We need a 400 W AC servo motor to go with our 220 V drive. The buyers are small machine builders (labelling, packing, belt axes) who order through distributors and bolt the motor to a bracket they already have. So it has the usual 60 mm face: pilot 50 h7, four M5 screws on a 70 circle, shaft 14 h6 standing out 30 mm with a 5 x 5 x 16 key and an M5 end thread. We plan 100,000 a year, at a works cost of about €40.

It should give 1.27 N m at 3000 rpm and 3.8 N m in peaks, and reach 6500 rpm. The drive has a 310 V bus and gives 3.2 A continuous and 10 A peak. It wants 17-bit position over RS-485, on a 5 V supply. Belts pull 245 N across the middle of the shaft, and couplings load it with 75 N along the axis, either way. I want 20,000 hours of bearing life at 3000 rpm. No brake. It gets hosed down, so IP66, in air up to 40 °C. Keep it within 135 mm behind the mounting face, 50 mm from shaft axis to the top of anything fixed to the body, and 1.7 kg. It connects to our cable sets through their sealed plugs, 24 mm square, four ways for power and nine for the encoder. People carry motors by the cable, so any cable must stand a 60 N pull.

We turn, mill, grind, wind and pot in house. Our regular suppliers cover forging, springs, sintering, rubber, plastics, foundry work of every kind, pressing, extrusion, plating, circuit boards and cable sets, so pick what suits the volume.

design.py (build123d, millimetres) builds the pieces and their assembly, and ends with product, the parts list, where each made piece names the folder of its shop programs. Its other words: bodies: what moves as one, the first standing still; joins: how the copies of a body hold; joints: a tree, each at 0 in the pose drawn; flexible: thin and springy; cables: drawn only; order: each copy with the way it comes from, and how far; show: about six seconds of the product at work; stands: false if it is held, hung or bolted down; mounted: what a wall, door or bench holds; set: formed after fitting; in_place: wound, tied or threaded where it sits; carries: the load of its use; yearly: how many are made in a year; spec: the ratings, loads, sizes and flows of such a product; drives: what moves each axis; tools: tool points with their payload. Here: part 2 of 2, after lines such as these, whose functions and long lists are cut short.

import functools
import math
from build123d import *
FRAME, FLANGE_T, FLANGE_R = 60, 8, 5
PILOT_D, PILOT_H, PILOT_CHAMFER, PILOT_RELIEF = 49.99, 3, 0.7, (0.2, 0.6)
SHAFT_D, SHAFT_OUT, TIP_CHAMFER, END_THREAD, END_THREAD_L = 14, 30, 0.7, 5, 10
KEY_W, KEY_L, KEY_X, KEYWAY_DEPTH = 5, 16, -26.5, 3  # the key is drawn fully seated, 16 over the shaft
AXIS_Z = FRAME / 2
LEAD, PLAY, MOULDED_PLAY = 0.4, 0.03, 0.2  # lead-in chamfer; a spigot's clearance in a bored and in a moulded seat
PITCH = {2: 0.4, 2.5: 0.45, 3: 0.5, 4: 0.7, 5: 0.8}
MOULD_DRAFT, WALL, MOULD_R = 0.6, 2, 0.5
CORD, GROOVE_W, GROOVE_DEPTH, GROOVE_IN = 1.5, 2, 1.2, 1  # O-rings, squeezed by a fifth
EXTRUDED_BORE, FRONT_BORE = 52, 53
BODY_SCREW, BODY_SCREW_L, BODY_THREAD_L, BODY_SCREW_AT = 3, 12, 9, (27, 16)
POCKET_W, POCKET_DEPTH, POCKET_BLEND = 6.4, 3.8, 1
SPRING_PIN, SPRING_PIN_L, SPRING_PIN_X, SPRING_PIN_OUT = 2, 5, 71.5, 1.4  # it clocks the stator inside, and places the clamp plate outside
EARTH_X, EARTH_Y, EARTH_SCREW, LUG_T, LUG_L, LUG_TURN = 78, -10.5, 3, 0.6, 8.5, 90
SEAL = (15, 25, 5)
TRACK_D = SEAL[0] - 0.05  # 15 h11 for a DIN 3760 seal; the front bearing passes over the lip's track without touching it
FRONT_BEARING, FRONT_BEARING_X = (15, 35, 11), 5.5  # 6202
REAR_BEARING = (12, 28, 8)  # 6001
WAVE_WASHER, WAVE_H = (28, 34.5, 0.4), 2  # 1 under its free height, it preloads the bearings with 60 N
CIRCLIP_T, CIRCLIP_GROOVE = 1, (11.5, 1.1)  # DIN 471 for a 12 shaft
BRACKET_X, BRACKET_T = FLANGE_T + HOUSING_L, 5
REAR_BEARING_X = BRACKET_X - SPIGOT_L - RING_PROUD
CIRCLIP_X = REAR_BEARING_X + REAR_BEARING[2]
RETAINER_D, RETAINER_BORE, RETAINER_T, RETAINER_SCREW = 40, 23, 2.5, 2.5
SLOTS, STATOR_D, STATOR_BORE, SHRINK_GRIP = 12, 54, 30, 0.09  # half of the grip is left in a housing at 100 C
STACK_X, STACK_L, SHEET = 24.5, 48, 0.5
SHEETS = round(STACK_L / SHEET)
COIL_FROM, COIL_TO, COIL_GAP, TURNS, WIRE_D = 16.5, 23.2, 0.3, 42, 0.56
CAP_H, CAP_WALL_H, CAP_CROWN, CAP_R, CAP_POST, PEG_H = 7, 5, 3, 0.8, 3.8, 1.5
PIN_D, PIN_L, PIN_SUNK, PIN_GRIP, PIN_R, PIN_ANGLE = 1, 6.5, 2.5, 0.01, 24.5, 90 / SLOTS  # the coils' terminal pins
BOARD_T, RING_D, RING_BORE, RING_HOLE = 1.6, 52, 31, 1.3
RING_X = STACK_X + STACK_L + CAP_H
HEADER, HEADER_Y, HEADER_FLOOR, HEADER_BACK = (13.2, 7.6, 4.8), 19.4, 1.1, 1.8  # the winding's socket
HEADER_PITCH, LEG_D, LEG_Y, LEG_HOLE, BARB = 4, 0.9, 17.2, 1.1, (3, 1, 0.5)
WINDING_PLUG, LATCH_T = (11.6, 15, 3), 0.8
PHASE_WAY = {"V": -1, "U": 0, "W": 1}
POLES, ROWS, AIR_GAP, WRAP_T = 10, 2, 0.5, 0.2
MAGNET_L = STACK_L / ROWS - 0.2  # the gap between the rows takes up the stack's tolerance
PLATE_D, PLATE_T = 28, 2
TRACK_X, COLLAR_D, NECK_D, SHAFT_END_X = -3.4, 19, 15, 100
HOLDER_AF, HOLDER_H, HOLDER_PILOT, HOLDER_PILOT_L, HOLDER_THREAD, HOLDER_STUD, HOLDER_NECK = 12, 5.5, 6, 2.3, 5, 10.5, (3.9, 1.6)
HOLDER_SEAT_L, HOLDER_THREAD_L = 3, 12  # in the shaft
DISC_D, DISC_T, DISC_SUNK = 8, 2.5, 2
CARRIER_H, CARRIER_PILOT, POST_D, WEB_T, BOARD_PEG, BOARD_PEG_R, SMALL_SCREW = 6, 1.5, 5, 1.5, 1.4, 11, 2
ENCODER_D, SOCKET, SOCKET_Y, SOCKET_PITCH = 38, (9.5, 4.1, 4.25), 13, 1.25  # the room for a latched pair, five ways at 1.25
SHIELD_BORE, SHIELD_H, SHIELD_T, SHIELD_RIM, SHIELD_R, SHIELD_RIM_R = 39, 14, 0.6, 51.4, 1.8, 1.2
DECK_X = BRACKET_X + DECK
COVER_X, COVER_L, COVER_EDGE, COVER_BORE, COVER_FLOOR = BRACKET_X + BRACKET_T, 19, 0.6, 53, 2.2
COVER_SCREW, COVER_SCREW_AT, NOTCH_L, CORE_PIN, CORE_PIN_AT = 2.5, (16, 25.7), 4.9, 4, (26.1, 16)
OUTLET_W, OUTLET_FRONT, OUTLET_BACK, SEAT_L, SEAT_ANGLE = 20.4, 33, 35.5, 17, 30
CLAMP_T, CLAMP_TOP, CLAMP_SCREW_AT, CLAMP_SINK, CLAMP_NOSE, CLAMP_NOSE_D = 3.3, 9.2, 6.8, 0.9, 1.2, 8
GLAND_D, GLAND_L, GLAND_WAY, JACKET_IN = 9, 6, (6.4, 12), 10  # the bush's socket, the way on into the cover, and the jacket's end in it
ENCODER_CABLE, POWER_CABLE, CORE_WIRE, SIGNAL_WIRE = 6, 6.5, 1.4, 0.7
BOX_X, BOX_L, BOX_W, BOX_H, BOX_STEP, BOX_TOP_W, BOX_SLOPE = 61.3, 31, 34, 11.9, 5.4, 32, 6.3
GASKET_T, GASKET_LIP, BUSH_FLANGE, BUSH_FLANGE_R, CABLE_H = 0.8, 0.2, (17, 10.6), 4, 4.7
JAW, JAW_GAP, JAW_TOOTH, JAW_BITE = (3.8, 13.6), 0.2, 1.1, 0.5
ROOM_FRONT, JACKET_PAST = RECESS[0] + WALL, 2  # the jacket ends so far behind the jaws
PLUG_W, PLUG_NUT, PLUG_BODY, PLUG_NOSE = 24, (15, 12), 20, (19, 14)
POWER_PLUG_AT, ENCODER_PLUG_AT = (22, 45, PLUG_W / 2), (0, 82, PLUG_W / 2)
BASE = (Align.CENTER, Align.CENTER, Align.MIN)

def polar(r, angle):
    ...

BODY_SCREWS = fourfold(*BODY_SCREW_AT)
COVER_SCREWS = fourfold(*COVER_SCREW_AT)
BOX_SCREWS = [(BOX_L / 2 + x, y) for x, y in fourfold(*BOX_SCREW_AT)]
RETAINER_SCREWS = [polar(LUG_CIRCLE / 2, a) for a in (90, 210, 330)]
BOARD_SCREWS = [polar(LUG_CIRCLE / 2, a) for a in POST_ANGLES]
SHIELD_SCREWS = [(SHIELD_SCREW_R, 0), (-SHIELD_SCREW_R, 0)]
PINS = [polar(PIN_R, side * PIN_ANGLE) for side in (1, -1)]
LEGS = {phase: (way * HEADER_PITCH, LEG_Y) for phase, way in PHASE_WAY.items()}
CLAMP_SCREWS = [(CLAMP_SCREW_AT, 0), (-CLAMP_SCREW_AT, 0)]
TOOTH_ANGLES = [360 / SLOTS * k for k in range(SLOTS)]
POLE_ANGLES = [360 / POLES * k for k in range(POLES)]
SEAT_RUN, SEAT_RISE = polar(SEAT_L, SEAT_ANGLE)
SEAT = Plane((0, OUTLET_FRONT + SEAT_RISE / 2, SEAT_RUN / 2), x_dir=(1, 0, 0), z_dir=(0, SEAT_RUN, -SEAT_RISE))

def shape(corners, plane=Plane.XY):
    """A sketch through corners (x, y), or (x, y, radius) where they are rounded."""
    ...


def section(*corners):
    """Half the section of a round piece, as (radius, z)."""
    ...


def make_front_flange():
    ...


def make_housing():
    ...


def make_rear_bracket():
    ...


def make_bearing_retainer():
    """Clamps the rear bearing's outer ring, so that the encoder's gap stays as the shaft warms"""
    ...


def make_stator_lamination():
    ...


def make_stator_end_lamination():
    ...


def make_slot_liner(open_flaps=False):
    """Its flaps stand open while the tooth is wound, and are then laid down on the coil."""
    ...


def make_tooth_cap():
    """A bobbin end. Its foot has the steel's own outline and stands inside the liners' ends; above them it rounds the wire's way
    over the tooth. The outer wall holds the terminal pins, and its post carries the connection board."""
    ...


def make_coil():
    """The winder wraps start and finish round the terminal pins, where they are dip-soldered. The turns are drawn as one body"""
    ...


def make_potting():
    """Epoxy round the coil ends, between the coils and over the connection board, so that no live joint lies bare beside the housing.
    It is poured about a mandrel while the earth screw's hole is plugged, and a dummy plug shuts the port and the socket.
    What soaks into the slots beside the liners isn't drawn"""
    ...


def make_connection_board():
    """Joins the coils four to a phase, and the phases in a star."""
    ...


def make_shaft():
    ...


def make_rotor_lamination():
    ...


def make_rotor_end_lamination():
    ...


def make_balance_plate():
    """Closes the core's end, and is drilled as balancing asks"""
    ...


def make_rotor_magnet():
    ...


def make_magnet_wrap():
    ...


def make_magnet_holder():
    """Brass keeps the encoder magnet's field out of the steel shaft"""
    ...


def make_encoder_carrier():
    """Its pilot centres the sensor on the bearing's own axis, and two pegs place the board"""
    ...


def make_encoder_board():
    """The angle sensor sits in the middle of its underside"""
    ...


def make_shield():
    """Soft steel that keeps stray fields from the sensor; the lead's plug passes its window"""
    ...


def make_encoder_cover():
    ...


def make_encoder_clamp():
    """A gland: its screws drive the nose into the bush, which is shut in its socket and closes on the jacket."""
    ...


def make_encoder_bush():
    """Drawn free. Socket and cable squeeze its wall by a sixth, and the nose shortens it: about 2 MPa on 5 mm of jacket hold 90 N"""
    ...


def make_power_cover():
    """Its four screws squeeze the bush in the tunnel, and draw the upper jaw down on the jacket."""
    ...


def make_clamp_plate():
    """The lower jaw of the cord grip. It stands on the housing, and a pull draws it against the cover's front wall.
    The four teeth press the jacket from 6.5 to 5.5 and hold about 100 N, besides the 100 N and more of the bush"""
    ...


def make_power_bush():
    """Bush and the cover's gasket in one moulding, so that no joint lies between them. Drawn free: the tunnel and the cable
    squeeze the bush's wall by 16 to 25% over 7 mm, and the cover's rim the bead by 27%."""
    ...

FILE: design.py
# ---------------------------------------------------------------- bought parts

def make_bearing_ring(size, outer):
    """The outer ring is drawn in one with its sunk shields and the row of balls, which runs in the inner ring's raceway"""
    bore, outside, width = size
    parting, pitch, ball = bore / 2 + 0.16 * (outside - bore), (bore + outside) / 4, 0.135 * (outside - bore)
    with BuildPart() as p:
        Cylinder(outside / 2 if outer else parting, width, align=BASE)
        Hole(parting + 0.25 if outer else bore / 2)
        chamfer(p.edges().filter_by(GeomType.CIRCLE).group_by(SortBy.RADIUS)[-1 if outer else 0], 0.3)
        if outer:
            with Locations((0, 0, 0), (0, 0, width)):
                Cylinder(outside / 2 - ball, 0.6, mode=Mode.SUBTRACT)
        with Locations((0, 0, width / 2)):
            Torus(pitch, ball if outer else ball + 0.01, mode=Mode.ADD if outer else Mode.SUBTRACT)
    return p.part


def make_oil_seal():
    """Its lip is drawn into the shaft that it presses on."""
    shaft, rim, width = TRACK_D / 2, SEAL[1] / 2 + 0.1, SEAL[2]
    with BuildPart() as p:
        revolve(section((rim - 0.3, 0), (rim, 0.3), (rim, width - LEAD), (rim - LEAD, width), (shaft + 0.3, width), (shaft + 0.6, 3), (shaft - 0.15, 1.4), (shaft + 0.6, 0.3),
                        (shaft + 1.9, 0.3, 0.3), (shaft + 1.9, width - 1.3, 0.4), (rim - 1.8, width - 1.3, 0.4), (rim - 1.8, 0)), Axis.Z)
    return p.part


def make_wave_washer():
    """Three waves, drawn pressed from 3 high to their fitted height."""
    bore, outside, t = WAVE_WASHER
    with BuildPart() as p:
        rise = lambda a: (WAVE_H - t) * (1 - math.cos(math.radians(3 * a))) / 2
        for start in range(0, 360, 60):
            loft([shape([(bore / 2, rise(a)), (outside / 2, rise(a)), (outside / 2, rise(a) + t), (bore / 2, rise(a) + t)], Plane.XZ.rotated((0, 0, a)))
                  for a in range(start, start + 61, 10)])
    return p.part


def make_circlip():
    """DIN 471, as it sits in its groove: widest opposite the gap, with two lugs for the pliers."""
    r, wide, narrow, lug, eye = CIRCLIP_GROOVE[0] / 2, 1.8, 1.1, 3.3, 1.7
    with BuildPart() as p:
        with BuildSketch():
            with Locations((0, (narrow - wide) / 2)):
                Circle(r + (wide + narrow) / 2)
            eyes = [polar(r + lug / 2, 90 + side * 17) for side in (1, -1)]
            with Locations(*eyes):
                Circle(lug / 2 + 0.1)
                Circle(eye / 2, mode=Mode.SUBTRACT)
            Circle(r, mode=Mode.SUBTRACT)
            Rectangle(1.2, 2 * r, align=(Align.CENTER, Align.MIN), mode=Mode.SUBTRACT)
        extrude(amount=CIRCLIP_T)
    return p.part


def make_o_ring(bore):
    with BuildPart() as p:
        Torus((bore + CORD) / 2, CORD / 2)
    return p.part


def make_key():
    with BuildPart() as p:
        with BuildSketch():
            SlotOverall(KEY_L, KEY_W)
        extrude(amount=KEY_W)
        chamfer(p.edges().group_by(Axis.Z)[0] + p.edges().group_by(Axis.Z)[-1], 0.3)
    return p.part


def make_encoder_magnet():
    with BuildPart() as p:
        Cylinder(DISC_D / 2, DISC_T, align=BASE)
        chamfer(p.edges().filter_by(GeomType.CIRCLE), 0.2)
    return p.part


def make_cap_screw(d, length, head, key):
    with BuildPart() as p:
        revolve(section((0, -length), (0.38 * d, -length), (d / 2, 0.12 * d - length), (d / 2, 0), (head / 2, 0), (head / 2, 0.9 * d), (head / 2 - 0.1 * d, d), (0, d)), Axis.Z)
        with BuildSketch(Plane.XY.offset(d)):
            RegularPolygon(key / 2, 6, major_radius=False)
        extrude(amount=-0.55 * d, mode=Mode.SUBTRACT)
    return p.part


def make_pan_screw(d, length, head, height, washer=0, pointed=False):
    """With a cross recess, and a captive spring washer of that thickness."""
    tip = [(0.1 * d, -length), (d / 2, 0.8 * d - length)] if pointed else [(0.38 * d, -length), (d / 2, 0.12 * d - length)]
    seat = [(head / 2, 0), (head / 2, washer - 0.1), (head / 2 - 0.3, washer), (head / 2, washer + 0.1)] if washer else [(head / 2, 0)]
    top = washer + height
    with BuildPart() as p:
        revolve(section((0, -length), *tip, (d / 2, 0), *seat, (head / 2, top, 0.5 * height), (0, top)), Axis.Z)
        for plane in (Plane.XZ, Plane.YZ):
            extrude(shape([(-0.27 * head, top), (-0.08 * head, top - 0.7 * height), (0.08 * head, top - 0.7 * height), (0.27 * head, top)], plane), 0.06 * head, both=True, mode=Mode.SUBTRACT)
    return p.part


def make_earth_lug():
    with BuildPart() as p:
        with BuildSketch():
            Circle(EARTH_SCREW)
            Rectangle(LUG_L, 2, align=(Align.MIN, Align.CENTER))
        extrude(amount=LUG_T)
        with Locations(Plane.YZ.offset(LUG_L - 4)), Locations((0, 1.5)):
            Cylinder(1.4, 4, align=BASE)
            Cylinder(0.8, 4, align=BASE, mode=Mode.SUBTRACT)
        Hole((EARTH_SCREW + 0.2) / 2)
    return p.part


def make_spring_pin():
    """ISO 8752, drawn a little larger than its hole, which it presses on."""
    with BuildPart() as p:
        Cylinder((SPRING_PIN + 0.04) / 2, SPRING_PIN_L, align=BASE)
        chamfer(p.edges().filter_by(GeomType.CIRCLE), 0.2)
        Hole(0.3 * SPRING_PIN)
        Box(SPRING_PIN, 0.2, SPRING_PIN_L, align=(Align.MIN, Align.CENTER, Align.MIN), mode=Mode.SUBTRACT)
    return p.part


def make_terminal_pin():
    """Pointed, so that it finds its hole in the connection board. The knurl that bites into the tooth cap isn't drawn"""
    with BuildPart() as p:
        revolve(section((0, 0), (0.35 * PIN_D, 0), (PIN_D / 2, 0.3), (PIN_D / 2, PIN_L - 0.7), (0.1 * PIN_D, PIN_L), (0, PIN_L)), Axis.Z)
    return p.part


def make_winding_socket():
    """Side entry, open toward +y. A rib keys the plug, and the barb on the roof takes its latch."""
    (width, depth, height), (barb_w, barb_l, barb_h) = HEADER, BARB
    with BuildPart() as p:
        Box(*HEADER, align=BASE)
        with Locations((0, HEADER_BACK, HEADER_FLOOR)):
            Box(WINDING_PLUG[0] + 0.1, depth, WINDING_PLUG[2], align=BASE, mode=Mode.SUBTRACT)
        with Locations((HEADER_PITCH / 2, 0, HEADER_FLOOR)):
            Box(0.6, depth, 0.5, align=BASE)
        extrude(shape([(depth / 2, height), (depth / 2 - barb_l, height + barb_h), (depth / 2 - barb_l, height)], Plane.YZ), barb_w / 2, both=True)
        with Locations(*[(x, y - HEADER_Y, -1.5 * BOARD_T) for x, y in LEGS.values()]):
            Cylinder(LEG_D / 2, 1.5 * BOARD_T, align=BASE)
    return p.part


def make_winding_plug():
    """Its latch is pressed by the thumb where it stands out of the housing."""
    (width, length, height), (barb_w, barb_l, barb_h) = WINDING_PLUG, BARB
    nose, mouth, roof, arm = HEADER_BACK - HEADER[1] / 2, HEADER[1] / 2, HEADER[2], HEADER[2] + barb_h + 0.05
    catch, root, top = mouth - barb_l - 0.05, mouth + 3, HEADER_FLOOR + height
    latch = [(catch - 1.2, arm), (catch - 0.4, roof + 0.05), (catch, roof + 0.05), (catch, arm), (root, arm), (root, top), (root + LATCH_T, top), (root + LATCH_T, arm),
             (nose + length, arm), (nose + length, arm + LATCH_T), (catch - 1.2, arm + LATCH_T)]
    with BuildPart() as p:
        with Locations((0, nose, HEADER_FLOOR)):
            Box(*WINDING_PLUG, align=(Align.CENTER, Align.MIN, Align.MIN))
        chamfer(p.edges().filter_by(Axis.Y), LEAD)
        with Locations((HEADER_PITCH / 2, 0, HEADER_FLOOR)):
            Box(0.8, 2 * mouth + 1, 0.6, align=BASE, mode=Mode.SUBTRACT)
        extrude(shape(latch, Plane.YZ), barb_w / 2, both=True)
        with Locations(Plane.XZ.offset(-nose - length).reverse()), Locations((0, -HEADER_FLOOR - height / 2)), GridLocations(HEADER_PITCH, 1, len(LEGS), 1):
            Hole(CORE_WIRE / 2 + 0.2, length / 3)
    return p.part


def make_board_socket():
    """Side entry, open toward +y; a rib keys the plug."""
    width, depth, height = SOCKET
    with BuildPart() as p:
        Box(*SOCKET, align=BASE)
        with Locations((0, 0.8, 0.5)):
            Box(width - 1.9, depth, height - 1, align=BASE, mode=Mode.SUBTRACT)
        with Locations((2.5, 0, 0.5)):
            Box(0.5, depth, 0.4, align=BASE)
    return p.part


def make_board_plug():
    width, depth, height = SOCKET
    with BuildPart() as p:
        with Locations((0, 0.8 - depth / 2, 0.5)):
            Box(width - 1.85, 5.7, height - 1, align=(Align.CENTER, Align.MIN, Align.MIN))
        with Locations((2.5, 0, 0.5)):
            Box(0.7, 3 * depth, 0.5, align=BASE, mode=Mode.SUBTRACT)
        with Locations(Plane.XZ.offset(depth / 2 - 6.5).reverse()), Locations((0, -height / 2)), GridLocations(SOCKET_PITCH, 1, 5, 1):
            Hole(0.5, 2)
    return p.part


def make_lead_plug(cable, rows):
    """A sealed plug along +x: gland nut, shell with latch, and the keyed nose with its pins."""
    (nut, nut_l), (nose, nose_l) = PLUG_NUT, PLUG_NOSE
    end = nut_l + PLUG_BODY + nose_l
    with BuildPart() as p:
        revolve(shape([(0, 0), (0, nut / 2 - 0.5, 2.5), (nut_l, nut / 2 - 0.5), (nut_l, 0)]), Axis.X)
        with BuildSketch(Plane.YZ.offset(nut_l / 3)):
            RegularPolygon(nut / 2, 6, major_radius=False)
        extrude(amount=nut_l / 2)
        with BuildSketch(Plane.YZ.offset(nut_l)) as shell:
            Rectangle(PLUG_W, PLUG_W)
            chamfer(shell.vertices(), 5)
        extrude(amount=PLUG_BODY)
        chamfer(p.faces().filter_by(Axis.X).sort_by_distance((nut_l, 0, PLUG_W / 2 - 1))[0].outer_wire().edges(), 2)
        with BuildSketch(Plane.YZ.offset(nut_l + PLUG_BODY)):
            RectangleRounded(nose, nose, 3)
        extrude(amount=nose_l)
        latch = [(nut_l + 5, PLUG_W / 2), (nut_l + 5, PLUG_W / 2 + 3), (nut_l + 10, PLUG_W / 2 + 2), (end - 5, PLUG_W / 2 + 1), (end - 3, nose / 2 + 1), (end - 6, nose / 2 + 1), (end - 6, PLUG_W / 2 - 0.5), (nut_l + 8, PLUG_W / 2 - 0.5)]
        extrude(shape(latch, Plane.XZ), 4, both=True)
        with BuildSketch(Plane.YZ.offset(end)):
            RectangleRounded(nose - 3, nose - 3, 1.5)
            with GridLocations(4.2, 4.2, rows, rows):
                Circle(0.6, mode=Mode.SUBTRACT)
            with Locations((3, 1.5 - nose / 2)):
                Rectangle(1.5, 2, mode=Mode.SUBTRACT)
        extrude(amount=4 - nose_l, mode=Mode.SUBTRACT)
        with Locations(Plane.YZ.reverse()):
            Hole(cable / 2, nut_l)
    return p.part


# ---------------------------------------------------------------- assembly

def at(x, spot=(0, 0), turn=0):
    """On the motor's axis at x, or beside it."""
    return Plane((x, 0, AXIS_Z), x_dir=(0, 1, 0), z_dir=(1, 0, 0)).location * Pos(*spot) * Rot(0, 0, turn)


FORWARD = Rot(180, 0, 0)
ON_BOX = Pos(BOX_X, 0, FRAME + GASKET_T)
ON_SEAT = at(COVER_X) * SEAT.location
ON_LUG = Pos(EARTH_X, EARTH_Y, FRAME) * Rot(0, 0, LUG_TURN)
ON_SOCKET = at(DECK_X + CARRIER_H + BOARD_T, (0, SOCKET_Y))
ON_HEADER = at(RING_X + BOARD_T, (0, HEADER_Y))
GROOVE_MID = GROOVE_IN + GROOVE_W / 2
SPRING_WASHER = 0.7

if __name__ == "__main__":
    stator_sheet, rotor_sheet, cap, liner, coil = make_stator_lamination(), make_rotor_lamination(), make_tooth_cap(), make_slot_liner(), make_coil()
    end_sheet, pin = make_stator_end_lamination(), make_terminal_pin()
    magnet, plate, o_ring = make_rotor_magnet(), make_balance_plate(), make_o_ring(FRONT_BORE - 2 * CORD)
    body_screw, retainer_screw = make_cap_screw(BODY_SCREW, BODY_SCREW_L, 5.5, 2.5), make_cap_screw(RETAINER_SCREW, 16, 4.5, 2)
    cover_screw, clamp_screw = make_pan_screw(COVER_SCREW, 25 - SPRING_WASHER, 5, 1.8, SPRING_WASHER), make_pan_screw(2.2, 9.5, 4.2, 1.8, pointed=True)
    box_screw, board_screw, shield_screw = (make_pan_screw(SMALL_SCREW, length, 4, 1.6) for length in (10, 12, 5))
    assembly = Compound(children=[
        at(FLANGE_T) * make_housing(),  # Housing-1
        at(0) * make_front_flange(),  # Front flange-1
        at(BRACKET_X) * make_rear_bracket(),  # Rear bracket-1
        *[at(POCKET_DEPTH, spot) * FORWARD * body_screw for spot in BODY_SCREWS],  # Body screw
        *[at(COVER_X, spot) * body_screw for spot in BODY_SCREWS],  # Body screw
        *[at(x + GROOVE_MID) * o_ring for x in (FLANGE_T, COVER_X)],  # End ring
        at(BRACKET_X - GROOVE_MID) * make_o_ring(STATOR_D - 2 * CORD),  # Bracket ring-1
        at(-PILOT_H) * make_oil_seal(),  # Oil seal-1
        at(FRONT_BEARING_X - WAVE_H) * make_wave_washer(),  # Wave washer-1
        at(FRONT_BEARING_X) * make_bearing_ring(FRONT_BEARING, True),  # Front bearing outer-1
        at(FRONT_BEARING_X) * make_bearing_ring(FRONT_BEARING, False),  # Front bearing inner-1
        at(REAR_BEARING_X) * make_bearing_ring(REAR_BEARING, True),  # Rear bearing outer-1
        at(REAR_BEARING_X) * make_bearing_ring(REAR_BEARING, False),  # Rear bearing inner-1
        at(CIRCLIP_X) * make_circlip(),  # Circlip-1
        at(REAR_BEARING_X - RETAINER_T) * make_bearing_retainer(),  # Bearing retainer-1
        *[at(DECK_X, spot) * retainer_screw for spot in RETAINER_SCREWS],  # Retainer screw
        *[at(STACK_X, turn=a) * end_sheet for a in TOOTH_ANGLES],  # Stator end lamination
        *[at(STACK_X + k * SHEET, turn=a) * stator_sheet for a in TOOTH_ANGLES for k in range(1, SHEETS)],  # Stator lamination
        *[place * cap for a in TOOTH_ANGLES for place in (at(STACK_X, turn=a) * FORWARD, at(STACK_X + STACK_L, turn=a))],  # Tooth cap
        *[at(STACK_X + STACK_L / 2, turn=a) * side * liner for a in TOOTH_ANGLES for side in (Location(), FORWARD)],  # Slot liner
        *[at(STACK_X + STACK_L + CAP_WALL_H - PIN_SUNK, turn=a) * Pos(*spot) * pin for a in TOOTH_ANGLES for spot in PINS],  # Terminal pin
        *[at(STACK_X, turn=a) * coil for a in TOOTH_ANGLES],  # Stator coil
        at(STACK_X) * make_potting(),  # Potting-1
        at(RING_X) * make_connection_board(),  # Connection board-1
        ON_HEADER * make_winding_socket(),  # Winding socket-1
        ON_HEADER * make_winding_plug(),  # Winding plug-1
        Pos(SPRING_PIN_X, 0, FRAME + SPRING_PIN_OUT - SPRING_PIN_L) * make_spring_pin(),  # Spring pin-1
        at(-SHAFT_OUT) * make_shaft(),  # Shaft-1
        Pos(KEY_X + KEY_L / 2, 0, AXIS_Z + SHAFT_D / 2 - KEYWAY_DEPTH) * make_key(),  # Key-1
        *[at(x) * plate for x in (STACK_X - PLATE_T, STACK_X + STACK_L)],  # Balance plate
        at(STACK_X) * make_rotor_end_lamination(),  # Rotor end lamination-1
        *[at(STACK_X + k * SHEET) * rotor_sheet for k in range(1, SHEETS)],  # Rotor lamination
        *[at(x, turn=a) * magnet for x in (STACK_X, STACK_X + STACK_L - MAGNET_L) for a in POLE_ANGLES],  # Rotor magnet
        at(STACK_X) * make_magnet_wrap(),  # Magnet wrap-1
        at(SHAFT_END_X) * make_magnet_holder(),  # Magnet holder-1
        at(SHAFT_END_X + HOLDER_H - DISC_SUNK) * make_encoder_magnet(),  # Encoder magnet-1
        at(DECK_X) * make_encoder_carrier(),  # Encoder carrier-1
        at(DECK_X + CARRIER_H) * make_encoder_board(),  # Encoder board-1
        *[at(DECK_X + CARRIER_H + BOARD_T, spot) * board_screw for spot in BOARD_SCREWS],  # Board screw
        ON_SOCKET * make_board_socket(),  # Board socket-1
        ON_SOCKET * make_board_plug(),  # Board plug-1
        at(DECK_X) * make_shield(),  # Shield-1
        *[at(DECK_X + SHIELD_T, spot) * shield_screw for spot in SHIELD_SCREWS],  # Shield screw
        at(COVER_X) * make_encoder_cover(),  # Encoder cover-1
        *[at(COVER_X + COVER_L, spot) * cover_screw for spot in COVER_SCREWS],  # Cover screw
        ON_SEAT * Pos(0, 0, -GLAND_L) * make_encoder_bush(),  # Encoder bush-1
        ON_SEAT * make_encoder_clamp(),  # Encoder clamp-1
        *[ON_SEAT * Pos(*spot, CLAMP_T - CLAMP_SINK) * clamp_screw for spot in CLAMP_SCREWS],  # Clamp screw
        ON_LUG * make_earth_lug(),  # Earth lug-1
        ON_LUG * Pos(0, 0, LUG_T) * make_pan_screw(EARTH_SCREW, 5 - SPRING_WASHER, 5.6, 2.1, SPRING_WASHER),  # Earth screw-1
        ON_BOX * make_power_cover(),  # Power cover-1
        ON_BOX * make_clamp_plate(),  # Clamp plate-1
        ON_BOX * make_power_bush(),  # Power bush-1
        *[ON_BOX * Pos(*spot, BOX_STEP) * box_screw for spot in BOX_SCREWS],  # Outlet screw
        Pos(*POWER_PLUG_AT) * make_lead_plug(POWER_CABLE, 2),  # Power plug-1
        Pos(*ENCODER_PLUG_AT) * make_lead_plug(ENCODER_CABLE, 3),  # Encoder plug-1
    ])


# ---------------------------------------------------------------- product

def copies(name, count, first=1):
    return [f"{name}-{k}" for k in range(first, first + count)]


def put(names, way, travel):
    return {"put": names if isinstance(names, list) else [names], "from": list(way), "travel": travel}


def radial(angle):
    return [0, *polar(1, angle)]


def point(place, x=0, y=0, z=0):
    return list((place * Pos(x, y, z)).position)


def cable(d, finish, *points):
    """Each point is a place, or a place and the cable's direction there."""
    return {"d": d, "finish": finish, "through": [["frame", list(p[0]), list(p[1])] if len(p) == 2 else ["frame", list(p)] for p in points]}


def phase_lead(phase, finish):
    """From the jacket's end over a bow, down into its way of the winding plug."""
    way, bend = PHASE_WAY[phase], 3 * CORE_WIRE
    x, y, z = point(ON_HEADER, way * HEADER_PITCH, HEADER_BACK - HEADER[1] / 2 + WINDING_PLUG[1], HEADER_FLOOR + WINDING_PLUG[2] / 2)
    return cable(CORE_WIRE, finish, ((JACKET_END, way * CORE_WIRE, CABLE_Z + (0 if way else CORE_WIRE)), REAR), ((x - bend, 0.75 * y, z + bend), (1, 0.35 * way, 0)), ((x, y, z), DOWN), ((x, y, z - 4), DOWN))


def earth_lead():
    """A loop behind the jaws leaves it 30 mm of slack, so that it is the last core to go taut."""
    bend, low = 3 * CORE_WIRE, point(ON_LUG, z=1.5)[2]
    x, y, high = JACKET_END + 3.2, BOX_TOP_W / 2 - WALL - 0.6 * CORE_WIRE - bend, CABLE_Z - CORE_WIRE
    loop = [((x + bend, y, high), (0, 1, 0)), ((x, y + bend, (high + low) / 2), FRONT), ((x - bend, y, low), (0, -1, 0))]
    return cable(CORE_WIRE, "#9acd32 plastic", ((JACKET_END, 0, high), REAR), ((x + 0.3, 2, high), (0.6, 0.8, 0)), *loop,
                 *[(point(ON_LUG, along, 0, 1.5), [*polar(-1, LUG_TURN), 0]) for along in (LUG_L, LUG_L - 3)])


def signal_lead(way, finish):
    """From the jacket's end through a service loop between cover and shield, which leaves it 10 mm of slack, to its way of the board's plug.
    The ways count from the socket's pin 1, which lies toward +y."""
    across, bend, turn_x, low = (2 - way) * SOCKET_PITCH, 3 * SIGNAL_WIRE, COVER_X + 8, AXIS_Z + SHIELD_BORE / 2 + SHIELD_T + SIGNAL_WIRE
    plug = point(ON_SOCKET, across, 3, SOCKET[2] / 2)
    return cable(SIGNAL_WIRE, finish, (point(ON_SEAT, 0.65 * across, 0, -JACKET_IN), INTO_SEAT), ((turn_x + 2, 0.7 * across, low + 2 * bend), FRONT), ((turn_x, 0.7 * across, low + 2 * bend), FRONT),
                 ((turn_x - bend, 0.8 * across, low + bend), DOWN), ((turn_x, 0.9 * across, low), REAR), ((plug[0] - bend, across, low), REAR), ((plug[0], across, low - bend), DOWN), (plug, DOWN))


def pack(name, sheets):
    """The sheets as the die itself stacks them."""
    return {"group": name, "steps": [put(sheet, REAR, 3) for sheet in sheets]}


def segment_steps(k):
    """One tooth's pack is insulated, pinned and wound."""
    angle, (front_cap, rear_cap), liners = TOOTH_ANGLES[k], copies("Tooth cap", 2, 2 * k + 1), copies("Slot liner", 2, 2 * k + 1)
    return [pack(f"pack {k + 1}", STACKS[k]), put(f"@pack {k + 1}", REAR, 3), put(front_cap, FRONT, 8), put(rear_cap, REAR, 8), put(TERMINALS[k], REAR, 8),
            put(liners[0], radial(angle + 90), 10), put(liners[1], radial(angle - 90), 10), {"put": [COILS[k]], "in_place": "wound"}]


REAR, FRONT, UP, DOWN = (1, 0, 0), (-1, 0, 0), (0, 0, 1), (0, 0, -1)
OFF_SEAT, INTO_SEAT = (-SEAT_RISE / SEAT_L, 0, SEAT_RUN / SEAT_L), (SEAT_RISE / SEAT_L, 0, -SEAT_RUN / SEAT_L)
JACKET_END, CABLE_Z = BOX_X + ROOM_FRONT + JAW[0] + JACKET_PAST, FRAME + GASKET_T + CABLE_H
STACKS = [[f"Stator end lamination-{k + 1}", *copies("Stator lamination", SHEETS - 1, k * (SHEETS - 1) + 1)] for k in range(SLOTS)]
TERMINALS = [copies("Terminal pin", 2, 2 * k + 1) for k in range(SLOTS)]
CORE, COILS, MAGNETS = ["Rotor end lamination-1", *copies("Rotor lamination", SHEETS - 1)], copies("Stator coil", SLOTS), copies("Rotor magnet", ROWS * POLES)
BLACK, RUBBER = "#26262a plastic", "black rubber"
BEARING_VARIANT = "2Z/C3, polyurea grease, 150 C"

product = {
    "name": "AC servo motor, 60 mm flange, 400 W",
    "yearly": 100000,
    "pieces": {
        "Housing": {"folder": "housing", "material": "aluminium 6063-T6", "finish": "anodised aluminium"},
        "Front flange": {"folder": "front_flange", "material": "aluminium A380", "finish": "aluminium"},
        "Rear bracket": {"folder": "rear_bracket", "material": "aluminium A380", "finish": "aluminium"},
        "Bearing retainer": {"folder": "bearing_retainer", "material": "steel DC01", "finish": "zinc steel"},
        "Stator lamination": {"folder": "stator_lamination", "material": "electrical steel M400-50A", "finish": "steel"},
        "Stator end lamination": {"folder": "stator_end_lamination", "material": "electrical steel M400-50A", "finish": "steel"},
        "Tooth cap": {"folder": "tooth_cap", "material": "PBT-GF30 V0", "finish": "#e6dfc8 plastic"},
        "Slot liner": {"folder": "slot_liner", "material": "PET", "finish": "white plastic", "set": True},
        "Connection board": {"folder": "connection_board", "material": "FR4", "finish": "green plastic"},
        "Shaft": {"folder": "shaft", "material": "steel C45", "finish": "steel", "threads": [
            {"male": False, "d": HOLDER_THREAD, "pitch": PITCH[HOLDER_THREAD], "from": [0, 0, SHAFT_OUT + SHAFT_END_X - HOLDER_SEAT_L], "to": [0, 0, SHAFT_OUT + SHAFT_END_X - HOLDER_THREAD_L]}]},
        "Rotor lamination": {"folder": "rotor_lamination", "material": "electrical steel M400-50A", "finish": "steel"},
        "Rotor end lamination": {"folder": "rotor_end_lamination", "material": "electrical steel M400-50A", "finish": "steel"},
        "Balance plate": {"folder": "balance_plate", "material": "brass C260", "finish": "brass"},
        "Magnet holder": {"folder": "magnet_holder", "material": "brass C360", "finish": "brass", "threads": [
            {"male": True, "d": HOLDER_THREAD, "pitch": PITCH[HOLDER_THREAD], "from": [0, 0, -HOLDER_PILOT_L - HOLDER_NECK[1]], "to": [0, 0, -HOLDER_STUD]}]},
        "Encoder carrier": {"folder": "encoder_carrier", "material": "PBT-GF30", "finish": BLACK},
        "Encoder board": {"folder": "encoder_board", "material": "FR4", "finish": "green plastic"},
        "Shield": {"folder": "shield", "material": "steel DC01", "finish": "zinc steel"},
        "Encoder cover": {"folder": "encoder_cover", "material": "PA6-GF30", "finish": BLACK},
        "Encoder clamp": {"folder": "encoder_clamp", "material": "PA6-GF30", "finish": BLACK},
        "Encoder bush": {"folder": "encoder_bush", "material": "silicone", "finish": RUBBER},  # 70 Shore A
        "Power cover": {"folder": "power_cover", "material": "PA6-GF30 V0", "finish": BLACK},
        "Clamp plate": {"folder": "clamp_plate", "material": "PA6-GF30 V0", "finish": BLACK},
        "Power bush": {"folder": "power_bush", "material": "silicone", "finish": RUBBER},  # 70 Shore A
        "Stator coil": {"bought": f"enamelled copper wire {WIRE_D}, grade 1, class F, wound to a coil of {TURNS} turns, 2.8 A", "material": "copper", "finish": "copper", "grams": 11.6},
        "Potting": {"bought": "two-part epoxy potting resin, class F", "material": "epoxy resin", "finish": "#8a5a2b plastic", "grams": 23},
        "Rotor magnet": {"bought": "NdFeB N45SH bread-loaf magnet 23.8 x 6.6 x 2.9", "material": "NdFeB", "finish": "nickel", "grams": 3.3},
        "Magnet wrap": {"bought": "resin-impregnated glass banding tape 0.2", "material": "glass fibre tape", "finish": "#d8c890 plastic", "grams": 1.6},
        "Encoder magnet": {"bought": "NdFeB N35SH disc magnet 8 x 2.5, magnetised across its diameter, 150 C", "material": "NdFeB", "finish": "nickel", "grams": 0.9},
        # Shielded and greased for life. C3 leaves the balls play on their k5 seats when the rotor is warm.
        "Front bearing outer": {"bought": "BEARING 6202", "variant": BEARING_VARIANT},
        "Front bearing inner": {"bought": "BEARING 6202", "variant": BEARING_VARIANT},
        "Rear bearing outer": {"bought": "BEARING 6001", "variant": BEARING_VARIANT},
        "Rear bearing inner": {"bought": "BEARING 6001", "variant": BEARING_VARIANT},
        "Wave washer": {"bought": "wave spring washer 28 x 34.5 x 0.4, free height 3", "material": "spring steel", "finish": "blackened steel", "grams": 1, "flexible": True},
        "Circlip": {"bought": "circlip DIN 471 12 x 1", "material": "spring steel", "finish": "blackened steel", "grams": 0.5, "flexible": True},
        "Oil seal": {"bought": "rotary shaft seal 15 x 25 x 5 FKM", "material": "rubber FKM", "finish": "#4d3028 rubber", "grams": 3},
        "End ring": {"bought": "ORING 50x1.5", "material": "rubber FKM", "finish": RUBBER},
        "Bracket ring": {"bought": "ORING 51x1.5", "material": "rubber FKM", "finish": RUBBER},
        "Key": {"bought": "parallel key DIN 6885 A 5 x 5 x 16", "material": "steel C45", "finish": "steel", "grams": 2.9},
        "Body screw": {"bought": "ISO4762 M3x12", "finish": "blackened steel"},
        "Retainer screw": {"bought": "ISO4762 M2.5x16", "finish": "blackened steel"},
        "Board screw": {"bought": "ISO7045 M2x12"},
        "Shield screw": {"bought": "ISO7045 M2x5"},
        "Outlet screw": {"bought": "ISO7045 M2x10", "finish": "blackened steel"},

        "Clamp screw": {"bought": "TAPPING 2.2x9.5", "finish": "blackened steel"},
        "Cover screw": {"bought": "pan head screw M2.5 x 25 with captive spring washer", "material": "steel", "finish": "blackened steel", "grams": 1.2, "threads": [
            {"male": True, "d": COVER_SCREW, "pitch": PITCH[COVER_SCREW], "from": [0, 0, 0], "to": [0, 0, SPRING_WASHER - 25]}]},
        "Earth screw": {"bought": "pan head screw M3 x 5 with captive toothed washer", "material": "steel", "finish": "zinc steel", "grams": 0.7, "threads": [
            {"male": True, "d": EARTH_SCREW, "pitch": PITCH[EARTH_SCREW], "from": [0, 0, 0], "to": [0, 0, SPRING_WASHER - 5]}]},
        "Spring pin": {"bought": "slotted spring pin ISO 8752 2 x 5", "material": "spring steel", "finish": "blackened steel", "grams": 0.1},
        "Terminal pin": {"bought": "tinned bobbin pin 1 x 6.5 with a knurled foot", "material": "phosphor bronze", "finish": "tin", "grams": 0.05},
        "Winding socket": {"bought": "keyed board header, side entry, 3 ways at 4 mm, 400 V 10 A, 150 C", "material": "PPS-GF40", "finish": BLACK, "grams": 0.7},
        "Winding plug": {"bought": "keyed crimp plug with latch, 3 ways at 4 mm, 400 V 10 A, 150 C", "material": "PA6", "finish": "white plastic", "grams": 0.9},
        "Earth lug": {"bought": "crimp ring terminal M3, 0.5 mm2", "material": "copper", "finish": "tin", "grams": 0.3},
        "Board socket": {"bought": "keyed board header, side entry, 5 ways at 1.25 mm, 1 A, 105 C", "material": "PA6", "finish": "#e6dfc8 plastic", "grams": 0.2},
        "Board plug": {"bought": "keyed crimp plug with latch, 5 ways at 1.25 mm, 1 A, 105 C", "material": "PA6", "finish": "white plastic", "grams": 0.1},
        "Power plug": {"bought": "sealed cable plug, 4 ways, 300 V 10 A, IP67", "material": "PA6", "finish": BLACK, "grams": 18},
        "Encoder plug": {"bought": "sealed cable plug, 9 ways, 30 V 1 A, IP67", "material": "PA6", "finish": BLACK, "grams": 18},
    },
    "bodies": {
        "frame": ["Housing-1"],
        "rotor": ["Shaft-1", "Key-1", *CORE, *copies("Balance plate", 2), *MAGNETS, "Magnet wrap-1", "Front bearing inner-1", "Rear bearing inner-1", "Circlip-1", "Magnet holder-1", "Encoder magnet-1"],
    },
    "joins": [
        *[[a, b, "press"] for stack in (*STACKS, CORE) for a, b in zip(stack, stack[1:])],  # the interlocking dimples
        # What carries the stator's torque is the housing's shrink fit on the closed ring of twelve segments
        *[[stack[end], "Potting-1", "glue"] for stack in STACKS for end in (0, -1)],
        *[[name, "Potting-1", "glue"] for name in (*COILS, *copies("Tooth cap", 2 * SLOTS), "Connection board-1", "Housing-1")],
        *[join for k, pins in enumerate(TERMINALS) for name in pins
          for join in ([name, f"Tooth cap-{2 * k + 2}", "press"], [name, COILS[k], "solder"], [name, "Connection board-1", "solder"])],
        ["Winding socket-1", "Connection board-1", "solder"],
        ["Winding plug-1", "Winding socket-1", "snap"],
        *[[name, "Shaft-1", "press"] for name in (*CORE, *copies("Balance plate", 2), "Front bearing inner-1", "Rear bearing inner-1", "Key-1")],
        *[[name, f"Balance plate-{k // POLES + 1}", "glue"] for k, name in enumerate(MAGNETS)],  # the bond that carries them is to the 48 sheets under each
        *[[name, "Magnet wrap-1", "glue"] for name in MAGNETS],
        ["Circlip-1", "Shaft-1", "snap"],
        ["Magnet holder-1", "Shaft-1", "glue"],  # retaining compound on pilot and thread, since the shaft reverses
        ["Encoder magnet-1", "Magnet holder-1", "glue"],
        ["Oil seal-1", "Front flange-1", "press"],
        ["Spring pin-1", "Housing-1", "press"],
        ["Clamp plate-1", "Spring pin-1", "press"],
        ["Board socket-1", "Encoder board-1", "solder"],
        ["Board plug-1", "Board socket-1", "press"],  # it is the plug's own latch that holds it
    ],
    "joints": [{"name": "shaft", "type": "hinge", "on": "frame", "moves": "rotor", "at": [0, 0, AXIS_Z], "axis": [1, 0, 0]}],
    # Warm, the winding gives 0.47 N m/A: 1.27 N m at 2.7 A, which is 400 W at the rated 3000 rpm, and 3.8 N m at 8.6 A.
    # At the top speed of 6500 rpm it induces 200 V between two leads.
    "drives": [{"joint": "shaft", "by": [COILS[0], MAGNETS[0]], "rated": 1.27, "peak": 3.8, "speed": 6500 * 6, "brake": False}],
    "tools": [{"on": "Shaft-1", "at": [-SHAFT_OUT / 2, 0, AXIS_Z], "payload_kg": 25}],  # it is a belt's pull of 245 N, not a mass that turns
    # Motor rail: three phases from the drive's 310 V bus, 2.8 A rated and 8.6 A peak; power plug, 4 x 0.5 mm2 lead, winding plug (U V W), its socket on the connection board.
    # Earth: the lead's fourth core, to its lug and screw on bare housing metal.
    # Encoder rail: 5 V, 80 mA from the drive; encoder plug, shielded lead, board plug (1 red 5 V, 2 black 0 V, 3 blue RS-485 A, 4 white B, 5 grey shield); 3.3 V is made on the board.
    # There is no brake or fan. Fuse, overload trip and stop button are the drive's, and cut the motor rail there.
    "cables": [
        cable(POWER_CABLE, "#303032 rubber", ((JACKET_END, 0, CABLE_Z), FRONT), ((BOX_X - WALL, 0, CABLE_Z), FRONT), (43.5, 1, 68), (22.5, 6, 71), (3, 15, 71), (-13.5, 29, 64),
              (-21.5, 42, 47.5), (-19, 47, 29), (-1, 46, 15), ((POWER_PLUG_AT[0], *POWER_PLUG_AT[1:]), REAR), ((POWER_PLUG_AT[0] + PLUG_NUT[1], *POWER_PLUG_AT[1:]), REAR)),
        cable(ENCODER_CABLE, "#303032 rubber", (point(ON_SEAT, z=-JACKET_IN), OFF_SEAT), (point(ON_SEAT, z=CLAMP_T - 1), OFF_SEAT), (90.5, 0, 81.2), (66, 3, 87.4), (37.5, 12, 86.8), (9.5, 28, 78),
              (-11, 51, 59), (-17, 69, 37), (-14, 79, 19), (ENCODER_PLUG_AT, REAR), ((ENCODER_PLUG_AT[0] + PLUG_NUT[1], *ENCODER_PLUG_AT[1:]), REAR)),
        phase_lead("U", "blue plastic"), phase_lead("V", "black plastic"), phase_lead("W", "red plastic"), earth_lead(),
        *[signal_lead(way, f"{colour} plastic") for way, colour in enumerate(("red", "black", "blue", "white", "grey"))],
    ],
    # Machine screws without a captive washer are set with thread-locking compound.
    "order": [
        {"group": "wound housing", "steps": [
            put("Housing-1", UP, 10), put("Spring pin-1", UP, 10),
            {"group": "stator", "steps": [
                *[step for k, angle in enumerate(TOOTH_ANGLES) for step in ({"group": f"segment {k + 1}", "steps": segment_steps(k)}, put(f"@segment {k + 1}", REAR, 70))],
                {"group": "connections", "steps": [put("Connection board-1", REAR, 5), put("Winding socket-1", REAR, 5)]}, put("@connections", REAR, 10)]},
            put("@stator", REAR, 80),  # on a mandrel into the housing at 180 C, which leaves 0.11 of play: over the spring pin, onto the shoulder
            {"put": ["Potting-1"], "in_place": "poured"}]},
        # The motor is built on its shaft, which the press's nest holds, so that no pressing force passes through a bearing's balls.
        put("Shaft-1", UP, 10), put("Balance plate-1", REAR, 80), pack("core", CORE), put("@core", REAR, 80), put("Balance plate-2", REAR, 30),
        *[put(name, radial(POLE_ANGLES[k % POLES]), 10) for k, name in enumerate(MAGNETS)],
        {"put": ["Magnet wrap-1"], "in_place": "wound"},
        put("Bearing retainer-1", REAR, 20), put(["Rear bearing inner-1", "Rear bearing outer-1"], REAR, 15), put("Circlip-1", REAR, 5),
        put("Rear bracket-1", REAR, 20), put(copies("Retainer screw", 3), REAR, 20), put("Bracket ring-1", FRONT, 130),
        # The shaft's rear end now stands on an anvil of 11 through the bracket's bore. Guide pillars keep the stator off the magnets.
        put("@wound housing", FRONT, 130),
        put(["Front bearing inner-1", "Front bearing outer-1"], FRONT, 50),
        put(copies("Body screw", 4, 5), REAR, 15),
        {"group": "flange", "steps": [put("Front flange-1", UP, 10), put("End ring-1", REAR, 10), put("Wave washer-1", REAR, 15)]},
        put("@flange", FRONT, 50),
        put(copies("Body screw", 4), FRONT, 15),
        put("Oil seal-1", FRONT, 35),
        put("Magnet holder-1", REAR, 12), put("Encoder magnet-1", REAR, 5), put("Encoder carrier-1", REAR, 10),
        {"group": "encoder", "steps": [put("Encoder board-1", REAR, 5), put("Board socket-1", REAR, 5)]},
        put("@encoder", REAR, 10), put(copies("Board screw", 3), REAR, 15),
        # The encoder lead is threaded through clamp, bush, cover and shield first, and is drawn back as the cover goes on.
        put("Board plug-1", UP, 15), put("Shield-1", REAR, 20), put(copies("Shield screw", 2), REAR, 20), put("End ring-2", REAR, 20),
        put("Encoder cover-1", REAR, 25), put(copies("Cover screw", 4), REAR, 30),
        put("Encoder bush-1", OFF_SEAT, 10), put("Encoder clamp-1", OFF_SEAT, 10), put(copies("Clamp screw", 2), OFF_SEAT, 12),
        # The power lead comes ready made, with its bush, lug and winding plug. All goes on from above, and the cover alone gives the way to it.
        put("Clamp plate-1", UP, 10), put("Power bush-1", UP, 15), put("Earth lug-1", UP, 10), put("Earth screw-1", UP, 10), put("Winding plug-1", UP, 20),
        put("Power cover-1", UP, 15), put(copies("Outlet screw", 4), UP, 15),
        put("Key-1", UP, 10), put(["Power plug-1", "Encoder plug-1"], UP, 30),
    ],
    "show": [{"move": {"shaft": 90}, "seconds": 0.6}, {"move": {"shaft": 180}, "seconds": 0.6}, {"move": {"shaft": -90}, "seconds": 1.2},
             {"move": {"shaft": 0}, "seconds": 0.6}, {"move": {"shaft": 1440}, "seconds": 3, "steady": True}],
    "stands": False,
    "mounted": ["Front flange-1"],
    "carries": [{"on": ["Shaft-1"], "newtons": 245}],
    "spec": {
        "grams": 1300,
        "volts": 220, "watts": 400, "ip": 66,
        "mates": [["Front flange-1", "PCD 70"], ["Shaft-1", "M5"]],
        "loads": [{"on": "Shaft-1", "newtons": 245, "way": [0, 0, -1], "at": [-SHAFT_OUT / 2, 0, AXIS_Z]}, {"on": "Shaft-1", "newtons": 75, "way": [1, 0, 0], "at": [-SHAFT_OUT, 0, AXIS_Z]},
                  {"joint": "shaft", "newton_metres": 3.8}],
    },
}
